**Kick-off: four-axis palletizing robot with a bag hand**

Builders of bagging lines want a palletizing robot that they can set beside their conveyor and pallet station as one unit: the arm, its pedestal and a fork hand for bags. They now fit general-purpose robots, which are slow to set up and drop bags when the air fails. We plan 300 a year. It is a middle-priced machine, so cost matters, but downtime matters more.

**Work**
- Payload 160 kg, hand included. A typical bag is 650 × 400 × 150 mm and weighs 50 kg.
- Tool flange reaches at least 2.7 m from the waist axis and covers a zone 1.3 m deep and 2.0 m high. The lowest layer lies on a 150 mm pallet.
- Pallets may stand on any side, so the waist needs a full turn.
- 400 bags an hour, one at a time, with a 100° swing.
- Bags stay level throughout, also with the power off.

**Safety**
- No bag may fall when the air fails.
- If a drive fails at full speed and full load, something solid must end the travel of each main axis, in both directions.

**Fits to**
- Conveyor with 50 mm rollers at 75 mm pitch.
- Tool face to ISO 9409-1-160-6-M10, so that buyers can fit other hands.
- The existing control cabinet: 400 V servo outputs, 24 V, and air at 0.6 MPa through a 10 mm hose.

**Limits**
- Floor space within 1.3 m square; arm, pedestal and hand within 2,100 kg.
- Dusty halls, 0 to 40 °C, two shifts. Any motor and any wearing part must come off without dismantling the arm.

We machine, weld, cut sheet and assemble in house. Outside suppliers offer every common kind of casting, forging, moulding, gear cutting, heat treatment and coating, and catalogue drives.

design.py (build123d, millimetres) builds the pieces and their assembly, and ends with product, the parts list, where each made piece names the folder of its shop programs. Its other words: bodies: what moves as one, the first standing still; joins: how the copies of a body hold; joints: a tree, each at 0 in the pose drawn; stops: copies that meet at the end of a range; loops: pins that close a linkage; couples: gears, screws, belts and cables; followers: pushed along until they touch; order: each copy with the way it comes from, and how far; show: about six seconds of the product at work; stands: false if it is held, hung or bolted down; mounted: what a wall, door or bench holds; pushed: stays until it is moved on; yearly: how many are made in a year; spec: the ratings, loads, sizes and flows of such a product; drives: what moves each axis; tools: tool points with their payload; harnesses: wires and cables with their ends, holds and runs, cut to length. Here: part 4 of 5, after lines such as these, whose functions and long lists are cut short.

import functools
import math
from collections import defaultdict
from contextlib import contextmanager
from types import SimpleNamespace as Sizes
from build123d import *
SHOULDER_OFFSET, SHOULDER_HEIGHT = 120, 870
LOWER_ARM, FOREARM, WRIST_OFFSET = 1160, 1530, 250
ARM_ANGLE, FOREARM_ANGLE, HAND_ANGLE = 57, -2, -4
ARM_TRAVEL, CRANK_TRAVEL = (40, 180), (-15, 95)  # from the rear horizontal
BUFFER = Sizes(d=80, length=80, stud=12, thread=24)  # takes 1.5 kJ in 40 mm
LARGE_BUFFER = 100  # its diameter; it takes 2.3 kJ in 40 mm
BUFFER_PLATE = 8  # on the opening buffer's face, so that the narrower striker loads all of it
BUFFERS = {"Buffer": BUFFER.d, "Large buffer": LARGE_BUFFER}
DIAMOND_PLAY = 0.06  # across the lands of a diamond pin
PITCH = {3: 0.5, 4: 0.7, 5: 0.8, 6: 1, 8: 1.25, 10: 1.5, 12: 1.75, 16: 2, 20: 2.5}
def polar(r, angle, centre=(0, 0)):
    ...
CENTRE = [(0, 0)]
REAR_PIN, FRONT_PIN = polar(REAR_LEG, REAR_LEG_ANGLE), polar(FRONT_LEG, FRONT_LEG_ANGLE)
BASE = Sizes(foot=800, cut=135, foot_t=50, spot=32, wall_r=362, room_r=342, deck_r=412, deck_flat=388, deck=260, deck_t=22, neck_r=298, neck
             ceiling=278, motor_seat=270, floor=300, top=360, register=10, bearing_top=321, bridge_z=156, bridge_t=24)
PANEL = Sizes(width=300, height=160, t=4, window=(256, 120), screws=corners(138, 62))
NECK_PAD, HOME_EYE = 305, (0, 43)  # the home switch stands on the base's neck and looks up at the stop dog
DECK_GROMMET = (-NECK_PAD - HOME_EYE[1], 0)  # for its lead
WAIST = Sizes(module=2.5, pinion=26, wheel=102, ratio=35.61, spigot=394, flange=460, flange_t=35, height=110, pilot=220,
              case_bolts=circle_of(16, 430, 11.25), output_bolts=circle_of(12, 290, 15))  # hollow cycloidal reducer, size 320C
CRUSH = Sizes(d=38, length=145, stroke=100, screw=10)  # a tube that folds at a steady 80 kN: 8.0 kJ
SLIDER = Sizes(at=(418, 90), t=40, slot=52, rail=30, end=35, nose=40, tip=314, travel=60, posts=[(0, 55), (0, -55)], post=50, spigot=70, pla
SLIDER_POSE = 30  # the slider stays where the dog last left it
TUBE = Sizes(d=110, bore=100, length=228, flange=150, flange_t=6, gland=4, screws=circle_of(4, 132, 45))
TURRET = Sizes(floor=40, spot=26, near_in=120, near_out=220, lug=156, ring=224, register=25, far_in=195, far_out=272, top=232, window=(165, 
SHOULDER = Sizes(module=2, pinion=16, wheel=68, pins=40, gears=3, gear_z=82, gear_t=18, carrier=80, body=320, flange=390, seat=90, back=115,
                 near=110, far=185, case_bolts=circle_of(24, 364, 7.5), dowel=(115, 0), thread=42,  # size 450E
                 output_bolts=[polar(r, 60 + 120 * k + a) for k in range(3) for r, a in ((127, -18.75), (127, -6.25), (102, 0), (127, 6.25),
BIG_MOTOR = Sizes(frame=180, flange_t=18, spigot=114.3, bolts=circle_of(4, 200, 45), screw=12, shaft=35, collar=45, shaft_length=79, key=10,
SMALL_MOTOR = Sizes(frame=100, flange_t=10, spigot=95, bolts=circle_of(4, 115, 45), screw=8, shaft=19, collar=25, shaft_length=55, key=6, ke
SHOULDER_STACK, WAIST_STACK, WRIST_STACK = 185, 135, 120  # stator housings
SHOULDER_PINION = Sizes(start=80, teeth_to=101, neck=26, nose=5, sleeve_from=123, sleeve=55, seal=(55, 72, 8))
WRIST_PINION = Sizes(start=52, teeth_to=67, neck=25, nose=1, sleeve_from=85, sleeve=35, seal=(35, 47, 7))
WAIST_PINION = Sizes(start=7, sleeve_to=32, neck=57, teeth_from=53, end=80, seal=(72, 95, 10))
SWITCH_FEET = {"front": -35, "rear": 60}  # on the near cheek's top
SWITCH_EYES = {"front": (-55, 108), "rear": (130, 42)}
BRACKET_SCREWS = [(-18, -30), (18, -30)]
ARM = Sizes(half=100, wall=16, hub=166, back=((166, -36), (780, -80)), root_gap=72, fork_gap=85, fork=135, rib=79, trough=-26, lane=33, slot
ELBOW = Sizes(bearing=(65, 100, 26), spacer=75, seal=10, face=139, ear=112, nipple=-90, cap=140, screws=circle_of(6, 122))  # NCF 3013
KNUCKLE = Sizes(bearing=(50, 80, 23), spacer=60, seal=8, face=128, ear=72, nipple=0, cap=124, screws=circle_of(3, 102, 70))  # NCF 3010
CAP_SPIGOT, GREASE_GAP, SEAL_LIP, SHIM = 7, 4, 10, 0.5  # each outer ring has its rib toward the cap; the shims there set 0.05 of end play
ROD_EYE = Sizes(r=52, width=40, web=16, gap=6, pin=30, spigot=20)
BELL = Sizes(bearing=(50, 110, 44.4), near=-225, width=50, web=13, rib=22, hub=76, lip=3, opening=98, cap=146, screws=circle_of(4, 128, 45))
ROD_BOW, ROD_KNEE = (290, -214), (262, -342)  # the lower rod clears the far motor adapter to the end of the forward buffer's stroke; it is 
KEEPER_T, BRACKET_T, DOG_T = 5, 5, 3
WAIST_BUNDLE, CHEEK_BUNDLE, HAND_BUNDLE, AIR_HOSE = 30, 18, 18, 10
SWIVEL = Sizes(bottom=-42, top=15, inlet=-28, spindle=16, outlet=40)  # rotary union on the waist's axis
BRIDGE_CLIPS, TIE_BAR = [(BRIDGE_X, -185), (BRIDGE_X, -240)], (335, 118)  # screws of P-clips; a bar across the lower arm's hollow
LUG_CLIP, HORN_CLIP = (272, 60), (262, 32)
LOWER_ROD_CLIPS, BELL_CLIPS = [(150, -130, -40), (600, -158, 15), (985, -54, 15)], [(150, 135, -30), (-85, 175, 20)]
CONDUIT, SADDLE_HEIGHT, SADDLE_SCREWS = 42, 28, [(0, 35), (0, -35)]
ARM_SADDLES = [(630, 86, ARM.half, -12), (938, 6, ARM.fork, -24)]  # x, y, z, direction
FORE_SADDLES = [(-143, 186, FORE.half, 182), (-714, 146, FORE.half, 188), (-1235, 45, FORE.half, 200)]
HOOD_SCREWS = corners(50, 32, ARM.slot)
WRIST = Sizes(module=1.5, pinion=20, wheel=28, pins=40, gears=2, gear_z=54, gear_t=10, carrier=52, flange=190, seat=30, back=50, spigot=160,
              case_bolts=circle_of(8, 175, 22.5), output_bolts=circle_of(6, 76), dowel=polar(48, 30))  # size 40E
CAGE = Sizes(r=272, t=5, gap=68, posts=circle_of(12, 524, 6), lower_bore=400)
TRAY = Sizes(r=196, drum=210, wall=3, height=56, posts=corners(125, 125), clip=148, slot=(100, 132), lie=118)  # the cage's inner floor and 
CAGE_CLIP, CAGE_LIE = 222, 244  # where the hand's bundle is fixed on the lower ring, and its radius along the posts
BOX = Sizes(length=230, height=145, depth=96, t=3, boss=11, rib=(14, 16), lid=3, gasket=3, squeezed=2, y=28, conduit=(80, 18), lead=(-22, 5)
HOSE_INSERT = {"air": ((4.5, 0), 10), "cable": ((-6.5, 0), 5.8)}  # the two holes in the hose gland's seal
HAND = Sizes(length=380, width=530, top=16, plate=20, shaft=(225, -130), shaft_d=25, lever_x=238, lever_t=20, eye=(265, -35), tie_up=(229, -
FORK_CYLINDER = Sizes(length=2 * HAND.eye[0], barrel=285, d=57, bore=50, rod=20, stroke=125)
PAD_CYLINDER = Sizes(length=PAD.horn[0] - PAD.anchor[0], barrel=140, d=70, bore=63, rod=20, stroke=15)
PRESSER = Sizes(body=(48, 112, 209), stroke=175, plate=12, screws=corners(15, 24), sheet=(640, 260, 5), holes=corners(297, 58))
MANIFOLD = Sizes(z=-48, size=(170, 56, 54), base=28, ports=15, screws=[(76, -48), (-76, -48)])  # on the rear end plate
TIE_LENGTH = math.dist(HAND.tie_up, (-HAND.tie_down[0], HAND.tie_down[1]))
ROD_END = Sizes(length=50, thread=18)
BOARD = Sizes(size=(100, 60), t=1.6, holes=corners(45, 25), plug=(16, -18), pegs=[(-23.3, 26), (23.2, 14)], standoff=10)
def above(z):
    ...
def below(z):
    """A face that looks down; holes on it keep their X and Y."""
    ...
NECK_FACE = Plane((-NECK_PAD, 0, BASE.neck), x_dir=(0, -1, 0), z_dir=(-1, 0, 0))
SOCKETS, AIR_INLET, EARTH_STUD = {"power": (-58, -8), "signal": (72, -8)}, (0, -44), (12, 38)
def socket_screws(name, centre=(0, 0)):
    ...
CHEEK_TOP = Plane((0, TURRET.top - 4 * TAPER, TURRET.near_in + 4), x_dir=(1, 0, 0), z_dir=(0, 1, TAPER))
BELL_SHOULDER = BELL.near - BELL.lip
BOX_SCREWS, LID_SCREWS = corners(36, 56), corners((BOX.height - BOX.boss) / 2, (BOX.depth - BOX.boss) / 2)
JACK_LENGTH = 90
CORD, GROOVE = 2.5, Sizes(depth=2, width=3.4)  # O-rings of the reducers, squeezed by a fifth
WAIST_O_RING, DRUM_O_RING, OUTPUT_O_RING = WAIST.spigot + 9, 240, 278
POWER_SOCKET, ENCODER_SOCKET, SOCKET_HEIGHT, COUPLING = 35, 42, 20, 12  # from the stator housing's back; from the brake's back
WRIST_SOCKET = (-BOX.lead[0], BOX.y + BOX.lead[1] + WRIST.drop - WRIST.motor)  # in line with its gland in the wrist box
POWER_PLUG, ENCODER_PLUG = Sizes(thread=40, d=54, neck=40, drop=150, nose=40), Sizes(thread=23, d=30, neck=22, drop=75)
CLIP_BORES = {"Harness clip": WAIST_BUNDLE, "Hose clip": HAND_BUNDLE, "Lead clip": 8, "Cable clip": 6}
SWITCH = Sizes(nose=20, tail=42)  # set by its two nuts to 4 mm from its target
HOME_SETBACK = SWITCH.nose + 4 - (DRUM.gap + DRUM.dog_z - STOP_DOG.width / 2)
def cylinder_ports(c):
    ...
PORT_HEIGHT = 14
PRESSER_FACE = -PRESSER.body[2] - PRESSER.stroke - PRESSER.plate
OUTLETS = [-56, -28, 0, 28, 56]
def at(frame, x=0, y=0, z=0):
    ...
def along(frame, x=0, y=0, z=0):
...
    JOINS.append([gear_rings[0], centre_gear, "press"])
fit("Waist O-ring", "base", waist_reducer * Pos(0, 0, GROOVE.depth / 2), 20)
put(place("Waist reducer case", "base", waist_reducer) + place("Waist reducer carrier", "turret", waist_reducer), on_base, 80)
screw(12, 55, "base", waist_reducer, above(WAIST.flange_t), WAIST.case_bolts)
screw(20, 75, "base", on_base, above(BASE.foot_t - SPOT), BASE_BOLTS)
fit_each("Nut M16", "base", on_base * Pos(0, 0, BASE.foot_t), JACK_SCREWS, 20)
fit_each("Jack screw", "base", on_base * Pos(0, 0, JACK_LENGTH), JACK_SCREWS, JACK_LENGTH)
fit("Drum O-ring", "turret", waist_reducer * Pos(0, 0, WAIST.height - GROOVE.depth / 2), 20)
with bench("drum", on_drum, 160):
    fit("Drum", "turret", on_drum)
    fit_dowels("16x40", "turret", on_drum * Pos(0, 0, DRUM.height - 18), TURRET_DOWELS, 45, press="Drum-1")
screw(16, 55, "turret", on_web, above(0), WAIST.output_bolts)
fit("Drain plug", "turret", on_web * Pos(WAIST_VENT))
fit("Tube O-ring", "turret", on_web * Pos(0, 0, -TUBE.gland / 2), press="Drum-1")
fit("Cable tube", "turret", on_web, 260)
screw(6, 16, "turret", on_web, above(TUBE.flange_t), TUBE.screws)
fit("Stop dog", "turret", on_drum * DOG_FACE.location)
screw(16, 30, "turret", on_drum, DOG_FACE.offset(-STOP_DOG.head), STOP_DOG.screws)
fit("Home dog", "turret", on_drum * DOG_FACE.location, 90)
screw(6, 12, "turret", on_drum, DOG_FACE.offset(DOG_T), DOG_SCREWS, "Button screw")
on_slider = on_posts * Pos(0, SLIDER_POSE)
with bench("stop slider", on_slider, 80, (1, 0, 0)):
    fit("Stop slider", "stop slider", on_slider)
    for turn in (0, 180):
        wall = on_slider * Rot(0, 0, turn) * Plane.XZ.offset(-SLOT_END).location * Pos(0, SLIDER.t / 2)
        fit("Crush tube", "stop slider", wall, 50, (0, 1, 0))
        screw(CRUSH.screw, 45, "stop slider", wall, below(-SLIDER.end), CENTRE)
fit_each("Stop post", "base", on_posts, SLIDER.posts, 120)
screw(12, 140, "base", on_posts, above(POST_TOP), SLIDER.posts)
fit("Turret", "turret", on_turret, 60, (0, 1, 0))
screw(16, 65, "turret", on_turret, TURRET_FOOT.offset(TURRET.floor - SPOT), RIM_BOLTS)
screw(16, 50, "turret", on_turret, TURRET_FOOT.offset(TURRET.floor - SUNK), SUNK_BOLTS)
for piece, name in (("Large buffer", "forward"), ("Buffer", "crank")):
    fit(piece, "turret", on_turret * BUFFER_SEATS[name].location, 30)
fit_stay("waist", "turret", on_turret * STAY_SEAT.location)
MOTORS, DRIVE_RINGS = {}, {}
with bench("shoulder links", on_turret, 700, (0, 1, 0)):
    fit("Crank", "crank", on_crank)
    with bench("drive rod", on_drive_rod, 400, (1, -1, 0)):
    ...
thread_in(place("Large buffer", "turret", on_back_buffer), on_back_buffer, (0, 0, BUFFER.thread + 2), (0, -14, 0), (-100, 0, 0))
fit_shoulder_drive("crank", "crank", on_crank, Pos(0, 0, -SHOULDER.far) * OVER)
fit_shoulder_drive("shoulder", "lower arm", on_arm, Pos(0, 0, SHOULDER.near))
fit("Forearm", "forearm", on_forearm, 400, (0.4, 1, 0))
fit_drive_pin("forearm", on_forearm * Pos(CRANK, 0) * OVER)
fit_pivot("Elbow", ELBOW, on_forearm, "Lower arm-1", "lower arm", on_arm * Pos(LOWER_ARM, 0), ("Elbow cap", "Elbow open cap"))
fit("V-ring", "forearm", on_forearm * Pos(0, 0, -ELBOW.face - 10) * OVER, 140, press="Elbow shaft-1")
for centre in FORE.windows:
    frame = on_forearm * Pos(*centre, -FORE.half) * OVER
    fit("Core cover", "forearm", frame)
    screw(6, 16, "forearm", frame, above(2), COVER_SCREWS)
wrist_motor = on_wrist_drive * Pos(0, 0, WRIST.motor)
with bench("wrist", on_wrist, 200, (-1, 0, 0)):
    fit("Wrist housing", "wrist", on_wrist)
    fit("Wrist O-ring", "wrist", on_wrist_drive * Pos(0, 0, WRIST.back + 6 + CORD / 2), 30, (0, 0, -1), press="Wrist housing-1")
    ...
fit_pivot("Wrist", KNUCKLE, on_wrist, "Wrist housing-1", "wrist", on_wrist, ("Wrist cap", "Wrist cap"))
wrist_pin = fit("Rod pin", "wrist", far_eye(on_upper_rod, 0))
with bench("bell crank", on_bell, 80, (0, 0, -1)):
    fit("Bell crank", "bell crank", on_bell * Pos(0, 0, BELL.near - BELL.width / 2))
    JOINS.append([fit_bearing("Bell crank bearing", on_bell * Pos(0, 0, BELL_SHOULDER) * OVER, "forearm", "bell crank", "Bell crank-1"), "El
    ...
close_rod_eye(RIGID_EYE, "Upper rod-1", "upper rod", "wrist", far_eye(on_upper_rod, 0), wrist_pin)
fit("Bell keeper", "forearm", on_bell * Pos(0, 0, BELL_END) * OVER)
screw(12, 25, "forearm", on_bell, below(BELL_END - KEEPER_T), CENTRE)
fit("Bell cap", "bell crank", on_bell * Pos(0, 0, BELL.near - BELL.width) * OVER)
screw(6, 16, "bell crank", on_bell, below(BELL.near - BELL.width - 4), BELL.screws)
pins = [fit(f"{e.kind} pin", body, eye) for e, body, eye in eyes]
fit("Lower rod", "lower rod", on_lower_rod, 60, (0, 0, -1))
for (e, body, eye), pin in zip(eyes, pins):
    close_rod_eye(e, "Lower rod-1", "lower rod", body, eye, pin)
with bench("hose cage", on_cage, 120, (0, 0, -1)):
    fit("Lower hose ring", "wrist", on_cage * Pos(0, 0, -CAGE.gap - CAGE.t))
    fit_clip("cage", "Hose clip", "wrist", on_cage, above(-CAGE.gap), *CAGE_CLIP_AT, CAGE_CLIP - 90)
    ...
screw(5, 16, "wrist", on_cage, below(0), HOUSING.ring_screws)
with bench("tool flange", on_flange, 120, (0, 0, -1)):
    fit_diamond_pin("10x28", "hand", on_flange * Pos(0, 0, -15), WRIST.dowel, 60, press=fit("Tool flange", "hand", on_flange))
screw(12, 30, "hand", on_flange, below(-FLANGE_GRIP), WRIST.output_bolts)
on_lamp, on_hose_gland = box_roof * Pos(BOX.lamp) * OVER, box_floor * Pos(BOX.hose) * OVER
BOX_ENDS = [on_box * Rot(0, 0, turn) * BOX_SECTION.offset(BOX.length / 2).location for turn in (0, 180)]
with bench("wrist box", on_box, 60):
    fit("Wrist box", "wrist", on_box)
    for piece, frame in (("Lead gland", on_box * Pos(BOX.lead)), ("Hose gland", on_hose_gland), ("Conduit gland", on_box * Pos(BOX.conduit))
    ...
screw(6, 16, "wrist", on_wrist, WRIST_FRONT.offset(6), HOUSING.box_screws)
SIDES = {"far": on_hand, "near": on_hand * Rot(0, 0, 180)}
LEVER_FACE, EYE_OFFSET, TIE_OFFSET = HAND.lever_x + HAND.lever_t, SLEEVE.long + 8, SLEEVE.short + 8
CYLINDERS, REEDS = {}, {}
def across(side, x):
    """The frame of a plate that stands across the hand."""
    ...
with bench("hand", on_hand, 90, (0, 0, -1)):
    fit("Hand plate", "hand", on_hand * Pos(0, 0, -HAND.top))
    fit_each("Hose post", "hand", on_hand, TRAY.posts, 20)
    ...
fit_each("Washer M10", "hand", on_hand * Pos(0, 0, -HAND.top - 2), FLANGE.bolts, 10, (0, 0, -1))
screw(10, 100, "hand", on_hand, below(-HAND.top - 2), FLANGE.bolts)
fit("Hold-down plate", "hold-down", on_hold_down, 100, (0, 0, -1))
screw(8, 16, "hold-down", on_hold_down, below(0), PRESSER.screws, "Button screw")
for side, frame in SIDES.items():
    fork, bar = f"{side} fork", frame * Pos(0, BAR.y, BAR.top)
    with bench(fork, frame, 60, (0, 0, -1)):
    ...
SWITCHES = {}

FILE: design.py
for name, body, frame, eye in (("home", "base", on_base * NECK_FACE.location, HOME_EYE),
                               *[(name, "turret", on_turret * CHEEK_TOP.location * Pos(x, 0), SWITCH_EYES[name]) for name, x in SWITCH_FEET.items()]):
    hole = frame * Plane.XZ.location * Pos(eye)
    SWITCHES[name] = hole * Pos(0, 0, HOME_SETBACK if name == "home" else 0)
    with bench(f"{name} switch", frame, 30, (0, 0, 1) if name == "home" else (0, -1, 0)):
        fit(f"{name.title()} switch bracket", body, frame)
        fit("Proximity switch", body, SWITCHES[name], 35)
        for face in (Pos(0, 0, BRACKET_T), OVER):
            fit("Switch nut", body, hole * face, 45)
    screw(6, 16, body, frame, above(BRACKET_T), BRACKET_SCREWS)
GROMMETS = {"near cheek": on_turret * Pos(*TURRET.window, TURRET.near_out - 24), "far cheek": on_turret * Pos(*TURRET.window, -TURRET.far_in) * OVER}
for frame in GROMMETS.values():
    fit("Cheek grommet", "turret", frame, 30, press="Turret-1")
PLUGS = {}
for joint, motor in MOTORS.items():
    power = motor * Plane.XZ.offset(BIG_MOTOR.frame / 2 + SOCKET_HEIGHT).location * Pos(0, SHOULDER_STACK - POWER_SOCKET)
    encoder = motor * Plane.XZ.offset(BIG_MOTOR.encoder_d / 2 + SOCKET_HEIGHT).location * Pos(0, SHOULDER_STACK + BIG_MOTOR.brake + ENCODER_SOCKET)
    PLUGS[joint] = (fit("Power plug", "turret", power, 20), power, fit("Encoder plug", "turret", encoder, 20), encoder)
SADDLES = []
for body, frame, saddles in (("lower arm", on_arm, ARM_SADDLES), ("forearm", on_forearm, FORE_SADDLES)):
    for x, y, z, angle in saddles:
        SADDLES.append(frame * Pos(x, y, z) * Rot(0, 0, angle))
        fit("Saddle", body, SADDLES[-1])
        screw(6, 16, body, SADDLES[-1], above(5), SADDLE_SCREWS)
fit_clip("lug", "Lead clip", "turret", on_turret, above(TURRET.lug), *LUG_CLIP, 90)
fit_clip("horn", "Cable clip", "turret", on_turret, below(-TURRET.far_out), *HORN_CLIP, 70)
for k, clip in enumerate(LOWER_ROD_CLIPS):
    fit_clip(f"lower rod {k + 1}", "Cable clip", "lower rod", on_lower_rod, below(-ROD_EYE.web), *clip)
for name, face, clip in zip(("bell far", "bell near"), (below(-BELL.web), above(BELL.web)), BELL_CLIPS):
    fit_clip(name, "Cable clip", "bell crank", on_bell * Pos(0, 0, BELL.near - BELL.width / 2), face, *clip)
fit("Conduit hood", "lower arm", on_arm * Pos(*ARM.slot, ARM.half))
screw(6, 16, "lower arm", on_arm, above(ARM.half + 5), HOOD_SCREWS)
with bench("connector plate", on_rear_panel, 40):
    fit("Connector plate", "base", on_rear_panel)
    for name, centre in SOCKETS.items():
        fit(f"{name.title()} socket", "base", on_rear_panel * Pos(*centre, PANEL.t))
        screw(4, 8, "base", on_rear_panel * Pos(centre), above(PANEL.t + 4), socket_screws(name), "Button screw")
    fit("Air inlet", "base", on_rear_panel * Pos(*AIR_INLET, PANEL.t) * OVER, 20, (0, 0, -1))
    fit("Air inlet nut", "base", on_rear_panel * Pos(AIR_INLET) * OVER, 15)
    fit("Earth stud", "base", on_rear_panel * Pos(*EARTH_STUD, PANEL.t), 20)
    fit("Lock washer M6", "base", on_rear_panel * Pos(EARTH_STUD) * OVER, 20)
    fit("Nut M6", "base", on_rear_panel * Pos(*EARTH_STUD, -0.7) * OVER, 20)
screw(6, 12, "base", on_rear_panel, above(PANEL.t), PANEL.screws)
on_board = on_front_panel * Pos(0, 0, PANEL.t - BOARD.standoff) * OVER
with bench("battery cover", on_front_panel, 80):
    fit("Battery cover", "base", on_front_panel)
    fit_each("Standoff", "base", on_front_panel * Pos(0, 0, PANEL.t) * OVER, BOARD.holes, 15, (0, 0, -1), press="Battery cover-1")
    fit("Rating plate", "base", on_front_panel * Pos(0, 0, PANEL.t), 10, glue="Battery cover-1")
    fit("Battery board", "base", on_board)
    screw(3, 6, "base", on_board, above(BOARD.t), BOARD.holes)
screw(6, 12, "base", on_front_panel, above(PANEL.t), PANEL.screws)
for side in BOX_ENDS:
    fit("Lid gasket", "wrist", side * Pos(0, 0, (BOX.squeezed - BOX.gasket) / 2), 20)
    fit("Wrist box lid", "wrist", side * Pos(0, 0, BOX.squeezed), 20)
    screw(4, 12, "wrist", side, above(BOX.squeezed + BOX.lid), LID_SCREWS, "Button screw")

SEALS = {"Waist pinion seal": WAIST_PINION.seal, "Tube seal": (TUBE.d, 130, 12), "Shoulder pinion seal": SHOULDER_PINION.seal, "Wrist pinion seal": WRIST_PINION.seal,
         "Elbow seal": (ELBOW.spacer, ELBOW.bearing[1], ELBOW.seal), "Wrist seal": (KNUCKLE.spacer, KNUCKLE.bearing[1], KNUCKLE.seal)}
SEAL_WASHERS = {"Seal washer M5": (5.7, 9, 1), "Seal washer M8": (8.7, 14, 1)}
O_RINGS = {"Waist O-ring": (WAIST_O_RING, CORD), "Drum O-ring": (DRUM_O_RING, CORD), "Output O-ring": (OUTPUT_O_RING, CORD), "Tube O-ring": (TUBE.d, 3),
           "Shoulder O-ring": (SHOULDER.spigot - 2 * GROOVE.depth, CORD), "Wrist O-ring": (WRIST.spigot - 2 * GROOVE.depth, CORD)}
SHIMS = {f"{kind} shim": (pivot.bearing[1] - 10, pivot.bearing[1] - 0.2, SHIM) for kind, pivot in (("Elbow", ELBOW), ("Wrist", KNUCKLE))}
GLANDS = {"Conduit gland": (CONDUIT, 50, "conduit gland", "black plastic"), "Hose gland": (0, 32, "cable gland with a split seal for 10 and 5.8 mm,", "black plastic"),
          "Lead gland": (10, 16, "cable gland", "black plastic"), "Air inlet": (6, 18, "push-in bulkhead union 10 mm", "nickel")}


# ================================================================ wiring
# The cabinet is left out; all cables end at the two sockets and the air inlet in the base.
#   400 V three-phase from its four servo amplifiers: waist 15 A, shoulder and crank 19 A, hand 6 A; power socket, six poles a motor
#   24 V, 4 x 1 A from its brake relays: two of those poles; its stop circuit opens the amplifiers' contactors and these relays
#   5 V, 4 x 0.15 A and a serial pair from each amplifier: the encoders; signal socket, one screened cable each
#   3.6 V from the battery board: the encoders' turn counters, joined to their cables at the signal socket
#   24 V, 1 A from its I/O board: three proximity switches, two cylinder switches and the pressure switch on inputs, four valves and the lamp on outputs
#   Each rail is fused in the cabinet; the amplifiers trip on overcurrent and on overload.
#   air at 0.6 MPa, 480 l/min while the hand moves: one hose to the valve manifold, two from each valve to its cylinder
# The waist twists a slack length of 0.67 m by 270 degrees a metre, so only fine-stranded single wires and cables under 6 mm take that twist, in a loose braid.
# The air hose beside them stands on a swivel and turns with the turret, untwisted.
# The hand's bundle is a harness of its own, plugged in the wrist box. It rolls as a loop between the cage's posts and the drum on the hand.
def end(copy, by, frame, point, out, **more):
    return {"on": copy, "by": by, "at": at(frame, *point), "out": along(frame, *out), **more}


def inline(by, point, out, mates):
    return {"body": "wrist", "by": by, "at": at(on_box, *point), "out": along(on_box, *out), "mates": mates}


def hold(frame, point, way, **by):
    return {**by, "at": at(frame, *point), "along": along(frame, *way)}


def led(frame, *points):
    return [at(frame, *point) for point in points]


MOTOR_LEADS = {"waist": (4, 15), "shoulder": (6, 19), "crank": (6, 19), "hand": (1, 6)}  # mm2, amps
HOSE = {"kind": "black PU hose 10x7", "d": AIR_HOSE}
HAND_PLUG, HAND_UNION = (-8, 42, 32), (30, 0, 70)  # in the wrist box
ENDS = {
    "power": end("Connector plate-1", "heavy-duty 25", on_rear_panel, (*SOCKETS["power"], -7), (0, 0, -1), drawn="Power socket-1", amps=40),
    "signal": end("Connector plate-1", "heavy-duty 72", on_rear_panel, (*SOCKETS["signal"], -7), (0, 0, -1), drawn="Signal socket-1", amps=10),
    "air": end("Air swivel spindle-1", "fitting", on_swivel, (0, 0, SWIVEL.outlet), (0, 0, 1)),
    "earth": end("Earth stud-1", "ring M6", on_rear_panel, EARTH_STUD, (-1, 0, 0), row=along(on_rear_panel, z=-1)),
    "battery": {"board": "Battery board-1", "ref": "J1"},
    "waist motor": end("Waist stator-1", "M40 6", waist_motor, (0, -BIG_MOTOR.frame / 2 - SOCKET_HEIGHT - COUPLING, WAIST_STACK - POWER_SOCKET), (0, -1, 0)),
    "waist encoder": end("Waist encoder-1", "M23 9", waist_motor, (0, -BIG_MOTOR.encoder_d / 2 - SOCKET_HEIGHT - COUPLING, WAIST_STACK + BIG_MOTOR.brake + ENCODER_SOCKET), (0, -1, 0)),
    "hand motor": end("Wrist stator-1", "M17 6", wrist_motor, (-SMALL_MOTOR.frame / 2 - 6, *WRIST_SOCKET), (-1, 0, 0), fitted_in_place=True),
    "hand encoder": end("Wrist encoder-1", "M12 8", wrist_motor, (0, SMALL_MOTOR.encoder_d / 2 + 9, WRIST_STACK + SMALL_MOTOR.brake + 10), (0, 1, 0), exit=along(on_wrist, x=-1)),
    "lamp": end("Lamp-1", "ferrule", on_lamp, (0, 0, -14), (0, 0, -1)),
    "hand plug": inline("Micro-Fit 2x5", HAND_PLUG, (1, 0, 0), "Hand.plug"),
    "hand air": inline("fitting", HAND_UNION, (1, 0, 0), "Hand.air"),
}
for k, name in enumerate(SWITCHES):
    ENDS[f"{name} switch"] = end(f"Proximity switch-{k + 1}", "lead", SWITCHES[name], (0, 0, SWITCH.tail), (0, 0, 1))
for k, (joint, (power, power_frame, encoder, encoder_frame)) in enumerate(PLUGS.items()):
    ENDS[f"{joint} motor"] = end(f"Shoulder stator-{k + 1}", "M40 6", power_frame, (0, -POWER_PLUG.nose, POWER_PLUG.drop), (0, -1, 0), drawn=power)
    ENDS[f"{joint} encoder"] = end(f"Shoulder encoder-{k + 1}", "M23 9", encoder_frame, (0, 0, ENCODER_PLUG.drop), (0, 0, 1), drawn=encoder)
HOLDS = {
    **{name: hold(frame, (0, 0, 0), (1, 0, 0), by=clip) for name, (clip, frame) in CLIPS.items()},
    **{f"saddle {k + 1}": hold(frame, (0, 0, SADDLE_HEIGHT), (1, 0, 0), by=f"Saddle-{k + 1}") for k, frame in enumerate(SADDLES)},
    "deck": hold(on_base, (*DECK_GROMMET, BASE.deck - 6), (0, 0, 1), by="Grommet-1"),
    **{name: hold(frame, (0, 0, 10), (0, 0, 1), by=f"Cheek grommet-{k + 1}") for k, (name, frame) in enumerate(GROMMETS.items())},
    "arm": hold(on_arm, (TIE_BAR[0], TIE_BAR[1] - 18, 35), (1, 0.15, 0.3), tie="Lower arm-1"),
    "hood": hold(on_arm, (ARM.slot[0] + 45, ARM.slot[1], ARM.half + 22), (1, 0, 0.15)),
    "box": hold(on_box, (*BOX.conduit, -2), (0, 0, 1), by="Conduit gland-1"),
    "lead": hold(on_box, (*BOX.lead, -2), (0, 0, 1), by="Lead gland-1"),
}
HAND_HOLDS = {name: HOLDS.pop(name) for name in ("cage", "tray", "hand")} | {f"floor {name}": hold(on_hose_gland, (*centre, -2), (0, 0, 1), by="Hose gland-1") for name, (centre, _) in HOSE_INSERT.items()}
LOOP_AT, LOOP_Z = 306, WRIST.back - CAGE.t - CAGE.gap + HAND_BUNDLE / 2 + 2  # the bend of the hand's loop rolls 72 degrees each way from here
LOOP_BEND = [polar((CAGE_LIE - TRAY.lie) / 2, LOOP_AT + turn, polar((CAGE_LIE + TRAY.lie) / 2, LOOP_AT)) for turn in range(0, 181, 45)]
HAND_LOOP = [(*p, LOOP_Z) for p in [polar(CAGE_LIE, a) for a in range(CAGE_CLIP + 21, LOOP_AT, 21)] + LOOP_BEND + [polar(TRAY.lie, a) for a in range(LOOP_AT - 27, TRAY.clip + 10, -27)]]
RUNS = [
    {"via": ["power", 455, "base"], "cover": "braid"}, {"via": ["signal", 505, "base"], "cover": "braid"}, ["earth", 115, *led(on_rear_panel, (-36, 36, -30)), "power"],
    ["power", 360, "waist motor"], ["signal", 366, *led(on_base, (330, 100, 85)), "waist encoder"],
    {"via": ["signal", 545, "bridge", 575, *led(on_base, (-80, -260, 170), (-250, -150, 200)), "battery"], "cover": "sleeve"},
    ["bridge", 575, *led(on_base, (-80, -270, 170), (-290, -80, 195)), "deck", 40, "home switch"],
    {"via": ["base", 375, *led(on_base, (-55, -180, 115), (-90, -125, 55), (-40, -65, 40)), "foot", 670, *led(on_base, (0, -34, 300), (0, -26, 500)), "waist"], "cover": "braid"},
    ["air", 600, "waist"],
    {"via": ["waist", 370, *led(on_turret, (140, -85, 45), (160, -160, 80), (165, -240, 120)), "near cheek"], "cover": "braid"},
    {"via": ["waist", 365, *led(on_turret, (140, -85, -40), (160, -160, -75), (165, -240, -120)), "far cheek"], "cover": "braid"},
    {"via": ["near cheek", 305, "shoulder motor"], "cover": "sleeve"}, ["near cheek", 570, *led(on_turret, (110, -285, 400), (30, -275, 570)), "shoulder encoder"],
    {"via": ["far cheek", 360, "crank motor"], "cover": "sleeve"}, ["far cheek", 635, *led(on_turret, (110, -285, -470), (30, -275, -645)), "crank encoder"],
    {"via": ["near cheek", 385, *led(on_turret, (195, -215, 250), (255, -100, 215)), "lug"], "cover": "sleeve"},
    ["lug", 275, *led(on_turret, (245, 170, 190), (215, 255, 215)), "rear switch"], ["lug", 505, *led(on_turret, (215, 175, 195), (40, 270, 205), (-50, 335, 215)), "front switch"],
    ["far cheek", 390, *led(on_turret, (185, -200, -300), (225, -60, -285)), "horn", 365, *led(on_turret, (280, 75, -328), (*REAR_PIN, -352)), "lower rod 1",
     465, *led(on_lower_rod, (*ROD_BOW, -22)), "lower rod 2", 400, "lower rod 3", 420, *led(on_bell, (*REAR_PIN, -350)), "bell far",
     315, *led(on_bell, (100, 200, -274), (35, 245, -250), (-30, 222, -226)), "bell near", 400, *led(on_bell, (*FRONT_PIN, -150)), "upper rod 4", 401, "upper rod 3", 401, "upper rod 2", 401, "upper rod 1",
     520, *led(on_wrist, (-170, 245, -160), (-240, 280, -110), (-320, 240, -80), (-320, 165, -100)), "hand encoder"],
    {"via": ["waist", 595, *led(on_turret, (70, -50, 0), (5, 0, 0)), *led(on_arm, (120, 50, 0)), "arm", 222, "hood"], "cover": "braid"},
    {"via": ["hood", 97, "saddle 1", 322, "saddle 2", 985, *led(on_arm, (1078, -109, 168), (1211, -239, 160), (1338, -222, 140), (1365, -76, 120)), "saddle 3", 573, "saddle 4", 533, "saddle 5",
             770, *led(on_forearm, (-1320, -15, 122), (-1416, -62, 155), (-1538, -52, 172), (-1653, 0, 165), (-1799, 0, 115)), "box"], "cover": "conduit 31"},
    {"via": ["box", 185, *led(on_box, (30, 10, 50)), "lead", 24, "hand motor"], "cover": "sleeve"}, ["box", 135, *led(on_box, (45, 28, 42)), "lamp"], ["box", 110, "hand plug"], ["box", 109, "hand air"],
]
CABLES, WIRES = [{**HOSE, "from": "air", "to": "hand air"}], [["PE", "power.25", "earth.1", "6 mm2 green-yellow"]]
PINS = (str(pin) for pin in range(1, 73))  # of the signal socket


def signal_cable(to, d, *cores, mm2=0.25):
    pins = [next(PINS) for _ in cores]
    CABLES.append({"kind": f"{len(cores)}x{mm2} screened robot cable", "d": d, "from": "signal", "to": to,
                   "cores": [[net, pin, str(k + 1), colour, amps] for k, (pin, (net, colour, amps)) in enumerate(zip(pins, cores))]})
    return pins


for k, (axis, (mm2, amps)) in enumerate(MOTOR_LEADS.items()):
    leads = [(f"{axis} U", "brown", mm2, amps), (f"{axis} V", "black", mm2, amps), (f"{axis} W", "grey", mm2, amps), ("PE", "green-yellow", mm2, 0), (f"{axis} brake+", "red", 0.5, 1), (f"{axis} brake-", "white", 0.5, 1)]
    if axis == "waist":
        CABLES.append({"kind": f"6x{mm2} screened robot cable 600 V", "d": 12.5, "from": "power", "to": "waist motor",
                       "cores": [[net, str(n + 1), str(n + 1), f"{colour} {size} mm2", load] for n, (net, colour, size, load) in enumerate(leads)]})
    else:
        WIRES += [[net, f"power.{6 * k + n + 1}", f"{axis} motor.{n + 1}", f"{size} mm2 {colour} flex 600 V", load] for n, (net, colour, size, load) in enumerate(leads)]
    *_, plus, minus = signal_cable(f"{axis} encoder", 5.6, (f"{axis} 5V", "red", 0.15), (f"{axis} 0V", "black", 0.15), (f"{axis} D+", "blue", 0.01), (f"{axis} D-", "violet", 0.01),
                                   ("BAT+", "orange", 0.001), ("BAT-", "white", 0.001))  # three twisted pairs
    WIRES += [["BAT+", f"battery.{2 * k + 1}", f"signal.{plus}", "AWG24 orange", 0.001], ["BAT-", f"battery.{2 * k + 2}", f"signal.{minus}", "AWG24 white", 0.001]]
for name in SWITCHES:
    signal_cable(f"{name} switch", 4.3, ("+24V", "brown", 0.05), ("0V", "blue", 0.05), (f"{name} switch", "black", 0.01))
signal_cable("lamp", 4, ("lamp", "red", 0.1), ("0V", "blue", 0.1))
HAND_CORES = [("+24V", "brown", 0.05), ("0V", "blue", 0.25), ("pressure", "black", 0.01), ("forks shut", "violet", 0.01), ("forks open", "red", 0.01),
              *[(f"valve {k + 1}", colour, 0.05) for k, colour in enumerate(("white", "green", "yellow", "grey"))]]
signal_cable("hand plug", 5.8, *HAND_CORES, mm2=0.14)

HARNESSES = [
    {"name": "Arm", "after": CLIPS["bell near"][0], "ends": ENDS, "holds": HOLDS, "runs": RUNS, "wires": WIRES, "cables": CABLES},
    {"name": "Base air", "runs": [["inlet", 490, *led(on_base, (230, -40, 50)), "swivel"]], "cables": [{**HOSE, "from": "inlet", "to": "swivel"}], "after": "Conduit hood-1",
     "ends": {"inlet": end("Air inlet-1", "fitting", on_rear_panel, (*AIR_INLET, -6), (0, 0, -1)), "swivel": end("Air swivel body-1", "fitting", on_swivel, (WAIST_BUNDLE / 2, 0, SWIVEL.inlet), (1, 0, 0))}},
    {"name": "Hand", "after": "Conduit hood-1", "holds": HAND_HOLDS,
     "ends": {"plug": inline("Micro-Fit 2x5", HAND_PLUG, (-1, 0, 0), "Arm.hand plug"),
              "air": inline("fitting", HAND_UNION, (-1, 0, 0), "Arm.hand air"),
              "valves": end("Valve manifold-1", "M12 12", on_manifold, (-MANIFOLD.size[0] / 2, MANIFOLD.z + 14, MANIFOLD.ports), (-1, 0, 0)),
              "supply": end("Valve manifold-1", "fitting", on_manifold, (-MANIFOLD.size[0] / 2, MANIFOLD.z - 14, MANIFOLD.ports), (-1, 0, 0))},
     "runs": [["plug", 188, *led(on_box, (-65, 20, 45)), "floor cable", 270, "cage"], ["air", 108, "floor air", 260, "cage"],
              {"via": ["cage", 960, *led(on_wrist_drive, *HAND_LOOP), "tray", 330, *led(on_hand, (*polar(TRAY.lie + 3, 112), 70), (*polar(TRAY.lie + 6, 65), 32)), "hand"], "cover": "spiral"},
              ["hand", 312, *led(on_hand, (135, -90, 8), (170, -170, 10), (205, -175, 4), (215, -165, -25)), "valves"], ["hand", 285, *led(on_hand, (140, -80, 10), (195, -130, 8), (218, -125, -40)), "supply"]],
     "cables": [{**HOSE, "from": "air", "to": "supply"},
                {**CABLES[-1], "from": "plug", "to": "valves", "cores": [[net, str(k + 1), str(k + 1), colour, amps] for k, (net, colour, amps) in enumerate(HAND_CORES)]}]},
]


def hose_pair(name, outlet, way, ports, runs, **holds):
    """From a valve's two outlets, which look up or down, to a cylinder."""
    ends = {f"valve {side}": end("Valve manifold-1", "fitting", on_manifold, (OUTLETS[outlet], MANIFOLD.z + way * MANIFOLD.size[1] / 2, depth), (0, way, 0)) for side, depth in zip("AB", (35, 48))}
    HARNESSES.append({"name": f"{name.capitalize()} hoses", "ends": ends | dict(zip(("port A", "port B"), ports)), "holds": holds, "runs": runs,
                      "cables": [{"kind": "black PU hose 6x4", "d": 6, "from": f"valve {side}", "to": f"port {side}"} for side in "AB"]})


def elbows(name, c, *ways):
    frame, (barrel, _) = CYLINDERS[name]
    return [end(barrel, "fitting", frame, (x + 7 * u, c.d / 2 + PORT_HEIGHT, 7 * w), (u, 0, w)) for x, (u, w) in zip(cylinder_ports(c), ways)]


front_barrel, (barrel, _) = CYLINDERS["front fork"]
hose_pair("front fork", 4, 1, elbows("front fork", FORK_CYLINDER, (1, 0), (0, 1)),
          [["valve A", 305, *led(on_hand, (190, 150, 35)), "rear"], ["valve B", 330, *led(on_hand, (205, 160, 45)), "rear"],
           {"via": ["rear", 122, "front", 445, *led(on_hand, (-200, 250, 45), (-265, 170, 50)), "barrel"], "cover": "spiral"},
           ["barrel", 250, *led(on_hand, (-275, -100, 10)), "port A"], ["barrel", 205, *led(on_hand, (-240, -30, 0), (-235, 5, 10)), "port B"]],
          rear=hold(on_hand, (60, 240, 7), (1, 0, 0), tie="Hand plate-1"), front=hold(on_hand, (-60, 240, 7), (1, 0, 0), tie="Hand plate-1"),
          barrel=hold(front_barrel, (FORK_CYLINDER.barrel - 4, 14, 33), (1, 0, 0), tie=barrel))
for k, (state, frame) in enumerate(REEDS.items()):  # their leads run with these hoses; sockets to IEC 60947-5-2: 1 is +24 V, 3 is 0 V and stays free, 4 is the input
    HARNESSES[-1]["ends"] |= {state: end(f"Cylinder switch-{k + 1}", "lead", frame, (9, 0, FORK_CYLINDER.d / 2 + 3), (1, 0, 0)),
                              f"{state} socket": end("Valve manifold-1", "M8 3", on_manifold, (MANIFOLD.size[0] / 2, MANIFOLD.z + 14 - 28 * k, MANIFOLD.ports), (1, 0, 0), keyed="by colour rings")}
    HARNESSES[-1]["runs"] += [[f"{state} socket", (245, 270)[k], *led(on_hand, (205, 160, -10), (170, 215, 12)), "rear"], ["barrel", (26, 165)[k], state]]
    HARNESSES[-1]["cables"].append({"kind": "2x0.14 robot cable", "d": 2.8, "from": f"{state} socket", "to": state, "cores": [["+24V", "1", "1", "brown", 0.01], [f"forks {state}", "4", "2", "blue", 0.01]]})
hose_pair("rear fork", 3, 1, elbows("rear fork", FORK_CYLINDER, (1, 0), (1, 0)),
          [["valve A", 280, *led(on_hand, (230, 60, 55), (280, 150, 20)), "port A"], ["valve B", 255, *led(on_hand, (235, 0, 50), (270, -70, 35)), "port B"]])
hose_pair("far pad", 2, -1, elbows("far pad", PAD_CYLINDER, (-1, 0), (-1, 0)),
          [["valve A", 160, *led(on_hand, (180, 5, -125)), "port A"], ["valve B", 225, *led(on_hand, (200, 40, -130), (150, 100, -105)), "port B"]])
hose_pair("near pad", 0, -1, elbows("near pad", PAD_CYLINDER, (0, 1), (0, 1)),
          [["valve A", 390, *led(on_hand, (160, -75, -120), (0, -80, -100)), "port A"], ["valve B", 435, *led(on_hand, (165, -90, -140), (0, -145, -100)), "port B"]])
hose_pair("hold-down", 1, -1, [end("Hold-down cylinder body-1", "fitting", on_presser, (PRESSER.body[0] / 2, 0, z), (1, 0, 0)) for z in (-130, -180)],
          [["valve A", 250, *led(on_hand, (175, -22, -140)), "port A"], ["valve B", 300, *led(on_hand, (185, -22, -180)), "port B"]])

# ================================================================ pieces
IVORY, BLACK, CHARCOAL = "#d6d2c6 paint", "#1e1e21 paint", "#3b3b3d paint"
S235, DC01, C45, CRMO, CASE, INOX = "mild steel S235", "steel DC01", "steel C45", "alloy steel 42CrMo4", "case-hardening steel 16MnCr5", "stainless steel 304"
A356, A6061, A5052 = "aluminium A356", "aluminium 6061-T6", "aluminium 5052-H32"
MADE = [  # the foundry treats the aluminium castings to T6, which is no step of their routes; at peak torque the lower arm bears 35 MPa
    (S235, CHARCOAL, ["Pedestal top", "Pedestal leg", "Pedestal skirt", "Pedestal foot"]),
    ("cast iron", IVORY, ["Base", "Drum", "Turret", "Motor adapter"]),
    ("ductile iron", IVORY, ["Crank"]),
    (A356, IVORY, ["Lower arm", "Forearm", "Drive rod", "Upper rod", "Lower rod", "Bell crank"]),
    (A356, BLACK, ["Wrist housing", "Wrist lever"]),
    (CASE, "steel", ["Waist pinion", "Shoulder pinion", "Wrist pinion"]),
    (CRMO, "steel", ["Elbow shaft", "Wrist shaft", "Drive pin", "Pin sleeve", "Rod pin", "Aligning pin"]),
    (CRMO, "blackened steel", ["Stop post"]),
    ("structural steel S355", "zinc steel", ["Stop dog"]),
    ("wear steel 450 HB", "blackened steel", ["Stop slider"]),
    (C45, "blackened steel", ["Elbow cap", "Elbow open cap", "Elbow keeper", "Wrist keeper", "Cable tube", "Retaining ring", "Rod keeper", "Bell keeper", "Tool flange"]),
    (C45, "zinc steel", ["Wrist cap", "Shaft keeper", "Fork shaft"]),
    (CRMO, "zinc steel", ["Pivot sleeve", "Short sleeve"]),
    (A6061, IVORY, ["Bell cap", "Rod cap", "Aligning cap", "Hose drum"]),
    ("aluminium 6063-T6", "aluminium", ["Wrist box"]),
    ("foam", "black rubber", ["Lid gasket"]),
    (A5052, "aluminium", ["Rating plate"]),
    (A5052, IVORY, ["Core cover", "Upper hose ring", "Lower hose ring", "Hose tray"]),
    (DC01, "zinc steel", ["Battery cover", "Connector plate", "Home dog", "Wrist box lid"]),
    (S235, "zinc steel", ["Home switch bracket", "Front switch bracket", "Rear switch bracket", "Harness stay", "Root ring", "Bar angle", "Conduit rest"]),
    (S235, BLACK, ["Box plate"]),
    (A6061, "aluminium", ["Hand spacer", "Hose post", "Hand plate", "End plate", "Fork lever", "Tine bar", "Outer spacer", "Inner spacer", "Pad lever", "Pad tie"]),
    (A5052, "#2f2f36 paint", ["Hold-down plate"]),
    (INOX, "stainless steel", ["Tie rod", "Side pad"]),
    ("stainless steel 420", "stainless steel", ["Tine"]),
    ("PA12", "black plastic", ["Conduit hood"]),
    ("FR4", "green plastic", ["Battery board"]),
]


def bought(name, finish, material, grams, *threads):
    return {"bought": name, "finish": finish, "material": material, "grams": grams, **({"threads": list(threads)} if threads else {})}


def threads(size, points, start, end, male=False, pitch=None):
    return [{"male": male, "d": size, "pitch": pitch or PITCH[size], "from": [x, y, start], "to": [x, y, end]} for x, y in points]


def coupling(plug, wall, z):
    return {"male": True, "d": plug.thread, "pitch": 1.5, "from": [0, -wall - SOCKET_HEIGHT, z], "to": [0, -wall - SOCKET_HEIGHT - COUPLING, z]}


PIECES = {name: {"folder": name.lower().replace(" ", "_").replace("-", "_"), "material": material, "finish": finish} for material, finish, names in MADE for name in names}
for name in PLACES:
    if name.startswith(("Screw", "Button screw")):
        PIECES[name] = {"bought": f"ISO4762 {name.split()[-1]}", "finish": "blackened steel"} if name[0] == "S" else {"bought": f"ISO7380 {name.split()[-1]}", "finish": "zinc steel"}
for kind, m, rating, grams in (("Waist", BIG_MOTOR, "4.4 kW 400 V 15 A, 28 N m, 71 N m peak, 1500 rpm rated, 3000 at most, 180 frame", (15000, 6000, 4500, 800)),
                               ("Shoulder", BIG_MOTOR, "5.5 kW 400 V 19 A, 35 N m, 88 N m peak, 1500 rpm rated, 3000 at most, 180 frame", (20000, 8500, 5000, 800)),
                               ("Wrist", SMALL_MOTOR, "2 kW 400 V 6 A, 6.4 N m, 19 N m peak, 3000 rpm, 100 frame", (3600, 1500, 1100, 300))):
    unit = f"AC servo motor {rating}, with 24 V brake and absolute encoder"
    power = [coupling(POWER_PLUG, m.frame / 2, SHOULDER_STACK - POWER_SOCKET)] if kind == "Shoulder" else []  # the other plugs belong to the harness
    feedback = [coupling(ENCODER_PLUG, m.encoder_d / 2, ENCODER_SOCKET)] if kind == "Shoulder" else []
    PIECES[f"{kind} stator"] = bought(unit, BLACK, "steel", grams[0], *power)
    PIECES[f"{kind} rotor"] = bought(unit, "steel", "steel", grams[1], *threads(m.tap, CENTRE, -m.shaft_length, 3 * m.tap - m.shaft_length))
    PIECES[f"{kind} brake"] = bought(unit, BLACK, "steel", grams[2])
    PIECES[f"{kind} encoder"] = bought(unit, BLACK, "aluminium", grams[3], *feedback)
for kind, unit, grams in (("Elbow", "full-complement cylindrical roller bearing NCF 3013, 65 x 100 x 26", 720), ("Wrist", "full-complement cylindrical roller bearing NCF 3010, 50 x 80 x 23", 430),
                          ("Root", "sealed spherical roller bearing 23022-2RS, 110 x 170 x 45", 3800), ("Gear", "deep groove ball bearing 61828, 140 x 175 x 18", 860),
                          ("Drive rod", "sealed double-row cylindrical roller bearing NNF 5010, 50 x 80 x 40", 760), ("Bell crank", "double-row angular contact bearing 3310-2RS, 50 x 110 x 44.4", 1750),
                          ("Rod", "double-row angular contact bearing 3306-2RS, 30 x 72 x 30.2", 530), ("Aligning", "sealed spherical roller bearing BS2-2206-2RS, 30 x 62 x 25", 340)):
    PIECES[f"{kind} bearing inner ring"] = PIECES[f"{kind} bearing outer ring"] = bought(unit, "steel", "steel", grams / 2)
for name, (bore, outside, width) in SEALS.items():
    rubber = "rubber FKM" if name in ("Waist pinion seal", "Shoulder pinion seal") else "rubber NBR"  # the large pinions run too fast for NBR
    PIECES[name] = bought(f"radial lip seal {bore} x {outside} x {width}", "black rubber", rubber, round(outside * width / 25))
for name, (bore, thread, unit, finish) in GLANDS.items():
    PIECES[name] = bought(f"{unit} M{thread} x 1.5", finish, "brass" if finish == "nickel" else "PA6", thread, *threads(thread, CENTRE, 0, 9, True, 1.5))
    PIECES[f"{name} nut"] = bought(f"lock nut M{thread} x 1.5 for the {unit}", finish, "brass" if finish == "nickel" else "PA6", 5, *threads(thread, CENTRE, 0, 5, False, 1.5))
RV320, RV450, RV40 = "hollow cycloidal reducer of the RV-320C class, 35.61:1, with main bearings and centre gear", "cycloidal reducer of the RV-450E class, 171:1, with main bearings", "cycloidal reducer of the RV-40E class, 57:1, with main bearings"
FORK_UNIT = "pneumatic cylinder 50 x 125 with end lock (1340 N, extended), eyes, elbow throttles and band-mounted reed switches"
LOCK_UNIT = "pneumatic cylinder 50 x 125 with end lock (1340 N, extended), eyes and elbow throttles"
SWIVEL_UNIT = "rotary union for air, on ball bearings, 1 MPa, push-in ports for 10 mm hose"
PAD_UNIT, PRESSER_UNIT = "pneumatic cylinder 63 x 15 with eyes and elbow throttles", "guided pneumatic cylinder 32 x 175"
PIECES |= {
    "Waist reducer case": bought(RV320, "steel", "steel", 30000),
    "Waist reducer carrier": bought(RV320, "steel", "steel", 49500, *threads(16, WAIST.output_bolts, WAIST.height, WAIST.height - 32)),
    "Waist centre gear": bought(RV320, "steel", "steel", 8500),
    "Shoulder reducer case": bought(RV450, "blackened steel", "steel", 21000),
    "Shoulder reducer carrier": bought(RV450, "blackened steel", "steel", 38000),
    "Shoulder crankshaft gear": bought(RV450, "steel", "steel", 2400),
    "Wrist reducer case": bought(RV40, "blackened steel", "steel", 4000),
    "Wrist reducer carrier": bought(RV40, "blackened steel", "steel", 4900, *threads(12, WRIST.output_bolts, 0, 20)),
    "Wrist crankshaft gear": bought(RV40, "steel", "steel", 200),
    **{f"Fork bearing {part} ring": bought("sealed deep groove ball bearing 6205-2RS, 25 x 52 x 15", "steel", "steel", 65) for part in ("inner", "outer")},
    "Dowel 16x40": {"bought": "ISO2338 16x40"},
    "Dowel 10x28": {"bought": "ISO2338 10x28"},
    "Diamond pin 16x40": bought(f"hardened and ground diamond dowel pin 16 x 40, shank p6, head {16 - DIAMOND_PLAY}", "steel", "steel", 47),
    "Diamond pin 10x28": bought(f"hardened and ground diamond dowel pin 10 x 28, shank p6, head {10 - DIAMOND_PLAY}", "steel", "steel", 13),
    "Nut M8": {"bought": "ISO4032 M8"},
    "Washer M10": {"bought": "ISO7089 M10"},
    "Spring pin": bought("spring pin ISO 8752 4 x 30", "stainless steel", "steel", 2),
    "Elbow spacer": bought("hardened and ground inner ring IR 65 x 75 x 28", "steel", "steel", 235),
    "Wrist spacer": bought("hardened and ground inner ring IR 50 x 60 x 20", "steel", "steel", 130),
    "Nut M12": {"bought": "ISO4032 M12"},
    "Nut M16": {"bought": "ISO4032 M16", "finish": "blackened steel"},
    "Nut M6": {"bought": "ISO4032 M6"},
    "Jack screw": {"bought": f"ISO4017 M16x{JACK_LENGTH}", "finish": "blackened steel"},
    "Earth stud": {"bought": "ISO4017 M6x16"},
    "Lock washer M6": bought("serrated lock washer DIN 6798 A M6", "zinc steel", "steel", 0.4),
    "Washer M12": {"bought": "ISO7089 M12"},
    "Washer M8": {"bought": "ISO7089 M8"},
    "Standoff": {"bought": "STANDOFF M3x10"},
    "Key": bought("parallel key DIN 6885 A 8 x 7 x 18", "steel", "steel", 7),
    "Pad bush": bought("flanged plain bush 25 x 28 x 17", "bronze", "bronze", 24),
    "Grease nipple": bought("grease nipple DIN 71412 M8", "zinc steel", "steel", 7, *threads(8, CENTRE, 0, -10, True)),
    "Drain plug": bought("sealing plug M8", "zinc steel", "steel", 7, *threads(8, CENTRE, 0, -10, True)),
    "Fork cylinder barrel": bought(FORK_UNIT, "aluminium", "aluminium", 1150),
    "Cylinder switch": bought(FORK_UNIT, "black plastic", "PA6", 15),
    "Fork cylinder rod": bought(FORK_UNIT, "chrome", "steel", 800),
    "Lock cylinder barrel": bought(LOCK_UNIT, "aluminium", "aluminium", 1150),
    "Lock cylinder rod": bought(LOCK_UNIT, "chrome", "steel", 800),
    "Pad cylinder barrel": bought(PAD_UNIT, "aluminium", "aluminium", 900),
    "Pad cylinder rod": bought(PAD_UNIT, "chrome", "steel", 400),
    "Hold-down cylinder body": bought(PRESSER_UNIT, "aluminium", "aluminium", 2500, *threads(8, PRESSER.screws, 0, -18)),
    "Hold-down cylinder slide": bought(PRESSER_UNIT, "chrome", "steel", 1400, *threads(8, PRESSER.screws, PRESSER_FACE, PRESSER_FACE + PRESSER.plate)),
    "Valve manifold": bought("valve manifold, four 5/2 solenoid valves 24 V 1 W, one with twin outlets, with inlet check valve, PNP pressure switch, two M8 sensor sockets and silencers", "black plastic", "aluminium", 1050),
    "Rod end": bought("rod end M12, 12 mm eye", "zinc steel", "steel", 90, {"male": False, "d": 12, "pitch": 1.75, "from": [ROD_END.length, 0, 0], "to": [ROD_END.length - ROD_END.thread - 4, 0, 0]}),
    "Clamp lever": bought("adjustable clamp lever M6, female", "#b3202a plastic", "zinc", 35, *threads(6, CENTRE, 0, 12)),
    "Saddle": bought("conduit saddle clamp 42 with base plate", "zinc steel", "steel", 130),
    **{name: bought(f"cushioned P-clip {bore}", "zinc steel", "steel", bore) for name, bore in CLIP_BORES.items()},
    "Grommet": bought("push-in cable grommet 20 x 4", "black rubber", "rubber EPDM", 6),
    "Power plug": bought("angled motor power plug M40, 6 poles, 600 V", "black plastic", "zinc", 380, *threads(POWER_PLUG.thread, CENTRE, 0, COUPLING + 2, False, 1.5)),
    "Encoder plug": bought("encoder plug M23, 9 poles", "black plastic", "zinc", 90, *threads(ENCODER_PLUG.thread, CENTRE, 0, COUPLING + 2, False, 1.5)),
    "Power socket": bought("heavy-duty bulkhead socket 24B, modular, 24 poles, 690 V 40 A", "grey paint", "aluminium", 220),
    "Signal socket": bought("heavy-duty bulkhead socket 16B, 72 poles, 250 V 10 A", "grey paint", "aluminium", 240),
    "Proximity switch": bought("inductive proximity sensor M12 x 1, 8 mm on all metals, PNP, 24 V, with lead", "black plastic", "brass", 30, *threads(12, CENTRE, SWITCH.tail, -SWITCH.nose, True, 1)),
    "Switch nut": {"bought": "ISO4035 M12x1"},
    **{name: bought(f"urethane buffer {d} x {BUFFER.length}, 95 Shore A, on a steel plate with M12 stud", "black rubber", "TPU", round(0.097 * d * d, -1), *threads(BUFFER.stud, CENTRE, 0, -BUFFER.thread, True))
       for name, d in BUFFERS.items()},
    "Buffer plate": bought(f"steel disc {LARGE_BUFFER} x {BUFFER_PLATE}, bonded to its urethane buffer by the buffer's maker", "zinc steel", "steel", 490),
    "Air swivel body": bought(SWIVEL_UNIT, "nickel", "brass", 200),
    "Air swivel spindle": bought(SWIVEL_UNIT, "nickel", "brass", 70),
    "Crush tube": bought(f"one-shot crash absorber {CRUSH.d} x {CRUSH.length}, 80 kN over {CRUSH.stroke} mm, tapped M{CRUSH.screw}", "zinc steel", "steel", 450, *threads(CRUSH.screw, CENTRE, 0, 10)),
    "Cheek grommet": bought("split cable grommet for a 64 mm hole", "black rubber", "rubber NBR", 70),
    "V-ring": bought("V-ring seal V-60A", "black rubber", "rubber NBR", 7),
    "Keeper gasket": bought("soft copper sealing ring 44 x 52 x 0.5", "copper", "copper", 3),
    **{name: {"bought": f"ORING {bore}x{cord}"} for name, (bore, cord) in O_RINGS.items()},
    **{name: bought(f"bonded seal washer {name.split()[-1]}", "zinc steel", "steel", round(outside ** 2 / 250, 1)) for name, (_, outside, _) in SEAL_WASHERS.items()},
    **{name: bought(f"laminated shim ring {bore} x {round(outside)} x {t}", "steel", "steel", 5) for name, (bore, outside, t) in SHIMS.items()},
    "Lamp": bought("LED dome lamp 80 mm, amber, 24 V 2 W, M22 stem with screw terminals", "#f04a1c plastic", "PC", 110, *threads(22, CENTRE, 0, -14, True, 1.5)),
    "Lamp nut": bought("lock nut M22 x 1.5", "black plastic", "PA6", 3, *threads(22, CENTRE, 0, 5, False, 1.5)),
}


# ================================================================ motion
def hinge(name, on, moves, frame, travel=None, **more):
    return {"name": name, "type": "hinge", "on": on, "moves": moves, "at": at(frame), "axis": along(frame, z=1), **({"range": travel} if travel else {}), **more}


def slide(name, on, moves, frame, way, stroke):
    return {"name": name, "type": "slide", "on": on, "moves": moves, "at": at(frame), "axis": along(frame, *way), "range": [0, stroke]}


def loop(first, second, frame):
    return {"between": [first, second], "at": at(frame), "axis": along(frame, z=1)}


SHOULDER_RANGE = [angle - ARM_ANGLE for angle in ARM_TRAVEL]  # 50 degrees back to 90 forward
CRANK_RANGE = [angle - FOREARM_ANGLE for angle in CRANK_TRAVEL]  # forearm 15 degrees up to 95 down; near 110 its arch meets the wrist motor
# Together they give a flange radius of 3010 and a stacking zone 1300 deep and 2000 high.
# The ranges stand here singly; the controller also keeps 30 to 158 degrees between the arms, and the hand clear of floor and pedestal
# Two degrees further on the stops act. With 160 kg at full speed, motor off, and what gravity adds over overrun and stroke:
#   lower arm forward: met at 182 degrees, 2.0 kJ, 37 mm; backward: met at 38, 1.9 kJ, 38 mm
#   arms opening: met at 160, 1.8 kJ, 35 mm under its plate; folding: met at 28, 1.7 kJ, 34 mm; forearm rising: met at -17, 0.9 kJ, 30 mm
#   waist: met at 182, 6.3 kJ, 79 of the crush tube's 100 mm
# No link meets another before a buffer's 40 mm are used up.
SLIDER_RANGE = [way * SLIDER.travel - SLIDER_POSE for way in (-1, 1)]
JOINTS = [
    hinge("waist", "base", "turret", waist_reducer, [-180, 180]),
    hinge("shoulder", "turret", "lower arm", on_turret * Pos(0, 0, SHOULDER.near), SHOULDER_RANGE),
    hinge("crank", "turret", "crank", on_turret * Pos(0, 0, -SHOULDER.far), CRANK_RANGE),
    hinge("elbow", "lower arm", "forearm", on_forearm),
    hinge("wrist pivot", "forearm", "wrist", on_wrist),
    hinge("hand", "wrist", "hand", on_flange, [-220 - HAND_ANGLE, 220 - HAND_ANGLE]),
    hinge("crank pin", "crank", "drive rod", on_drive_rod),
    hinge("bell crank", "forearm", "bell crank", on_bell * Pos(0, 0, BELL_SHOULDER)),
    hinge("lower rod", "turret", "lower rod", on_lower_rod),
    hinge("upper rod", "wrist", "upper rod", on_upper_rod),
    hinge("centre gear", "base", "centre gear", waist_reducer),
    hinge("waist rotor", "base", "waist rotor", waist_pinion),
    hinge("tie rod", "near fork", "tie rod", on_tie * Pos(0, 0, TIE_OFFSET)),
    slide("hold-down", "hand", "hold-down", on_presser, (0, 0, 1), PRESSER.stroke),
    slide("stop slider", "base", "stop slider", on_slider * Pos(0, 0, SLIDER.t / 2), (0, 1, 0), SLIDER.travel) | {"range": SLIDER_RANGE},
]
LOOPS = [
    loop("drive rod", "forearm", on_drive_rod * Pos(LOWER_ARM, 0)),
    loop("lower rod", "bell crank", on_lower_rod * Pos(LOWER_ARM, 0)),
    loop("upper rod", "bell crank", on_upper_rod * Pos(FOREARM, 0)),
    loop("tie rod", "far fork", on_tie * Pos(TIE_LENGTH, 0, TIE_OFFSET)),
]

COUPLES = [
    {"follows": "centre gear", "drive": "waist", "ratio": -WAIST.ratio, "between": ["Waist centre gear-1", "Waist reducer carrier-1"], "unit": True},
    {"follows": "waist rotor", "drive": "centre gear", "ratio": -WAIST.wheel / WAIST.pinion, "between": ["Waist pinion-1", "Waist centre gear-1"]},
]
for joint, reducer, fixed, output, frame, pinion in (("shoulder", SHOULDER, "turret", "lower arm", MOTORS["shoulder"], "Shoulder pinion-2"),
                                                     ("crank", SHOULDER, "turret", "crank", MOTORS["crank"], "Shoulder pinion-1"), ("hand", WRIST, "wrist", "hand", wrist_motor, "Wrist pinion-1")):
    sense = OVER if joint == "crank" else Location()
    JOINTS.append(hinge(f"{joint} rotor", fixed, f"{joint} rotor", frame * sense))
    for name, gear, holder, centre in GEARS[joint]:  # a crankshaft turns once in its carrier for each pin of the case
        JOINTS.append(hinge(name, output, name, centre * Pos(0, 0, reducer.gear_z) * sense))
        COUPLES.append({"follows": name, "drive": joint, "ratio": -reducer.pins, "between": [gear, holder], "unit": True})
    name, gear = GEARS[joint][0][:2]
    COUPLES.append({"follows": f"{joint} rotor", "drive": name, "ratio": -reducer.wheel / reducer.pinion - 1 / reducer.pins, "between": [pinion, gear], "planet": True})
AIR = 0.5  # MPa at the cylinders; with the valves off, forks and pads stay shut
# 105 kg at 2 g open each fork with 121 N m, and the hold-down with 26 more. Air shuts it with 187 N m; without air the two end locks hold 254 N m.
# Both fork cylinders hang on one valve. Their locks let go at 0.15 MPa, while the throttled exhaust still holds the forks shut.
# A pad bears 530 N at the bag's middle. It closes to its cylinder's end, which centres the bag; the screwed rod eye sets the width from 380 to 480.
# The crank bears the forearm's moment and the shoulder only the weight at the elbow: with 160 kg at most 3430 and 4200 N m.
DRIVES = [  # motor torque x ratio x 0.8, or the reducer's rating if that is less
    {"joint": "waist", "by": ["Waist stator-1", "Waist rotor-1"], "rated": 3100, "peak": 7800, "speed": 125, "brake": True},
    {"joint": "shoulder", "by": ["Shoulder stator-2", "Shoulder rotor-2"], "rated": 4400, "peak": 11000, "speed": 105, "brake": True},
    {"joint": "crank", "by": ["Shoulder stator-1", "Shoulder rotor-1"], "rated": 4400, "peak": 11000, "speed": 105, "brake": True},
    {"joint": "hand", "by": ["Wrist stator-1", "Wrist rotor-1"], "rated": 290, "peak": 860, "speed": 315, "brake": True},
]
STOPS = [{"joint": "stop slider", "at": limit, "between": [f"Crush tube-{k}", f"Stop post-{k}"]} for k, limit in enumerate(SLIDER_RANGE, 1)]


def air_drive(joint, parts, bore, rod, stroke):
    pull, push = (round(AIR * math.pi / 4 * area) for area in (bore ** 2 - rod ** 2, bore ** 2))
    DRIVES.append({"joint": joint, "by": parts, "rated": pull, "peak": push, "speed": 400})
    STOPS.extend({"joint": joint, "at": end, "between": parts} for end in (0, stroke))


air_drive("hold-down", ["Hold-down cylinder body-1", "Hold-down cylinder slide-1"], 32, 16, PRESSER.stroke)
for side in SIDES:
    JOINTS += [hinge(f"{side} {part}", "hand", f"{side} {part}", across(side, 0) * Pos(HAND.shaft)) for part in ("fork", "pad")]
for name, c, anchor, moved in (("front fork", FORK_CYLINDER, "near fork", "far fork"), ("rear fork", FORK_CYLINDER, "far fork", "near fork"),
                               ("far pad", PAD_CYLINDER, "hand", "far pad"), ("near pad", PAD_CYLINDER, "hand", "near pad")):
    frame, parts = CYLINDERS[name]
    JOINTS += [hinge(f"{name} barrel", anchor, f"{name} barrel", frame), slide(f"{name} cylinder", f"{name} barrel", f"{name} piston", frame * Pos(c.barrel, 0), (-1, 0, 0), c.stroke)]
    LOOPS.append(loop(f"{name} piston", moved, frame * Pos(c.length, 0)))
    if name != "rear fork":  # it drives the same motion as the front one and doubles its force
        air_drive(f"{name} cylinder", parts, c.bore, c.rod, c.stroke)


def reach(waist, radius, height, hand=0):
    """The joint values that bring the wrist pivot to a height, and the flange to a radius."""
    x, z = radius - WRIST_OFFSET - SHOULDER_OFFSET, height - SHOULDER_AT[1]
    span, rise = math.hypot(x, z), math.degrees(math.atan2(z, x))
    corner = lambda a, b: math.degrees(math.acos((a * a + span * span - b * b) / (2 * a * span)))
    return {"waist": waist, "shoulder": round(180 - rise - corner(LOWER_ARM, FOREARM) - ARM_ANGLE, 1), "crank": round(corner(FOREARM, LOWER_ARM) - rise - FOREARM_ANGLE, 1), "hand": hand}
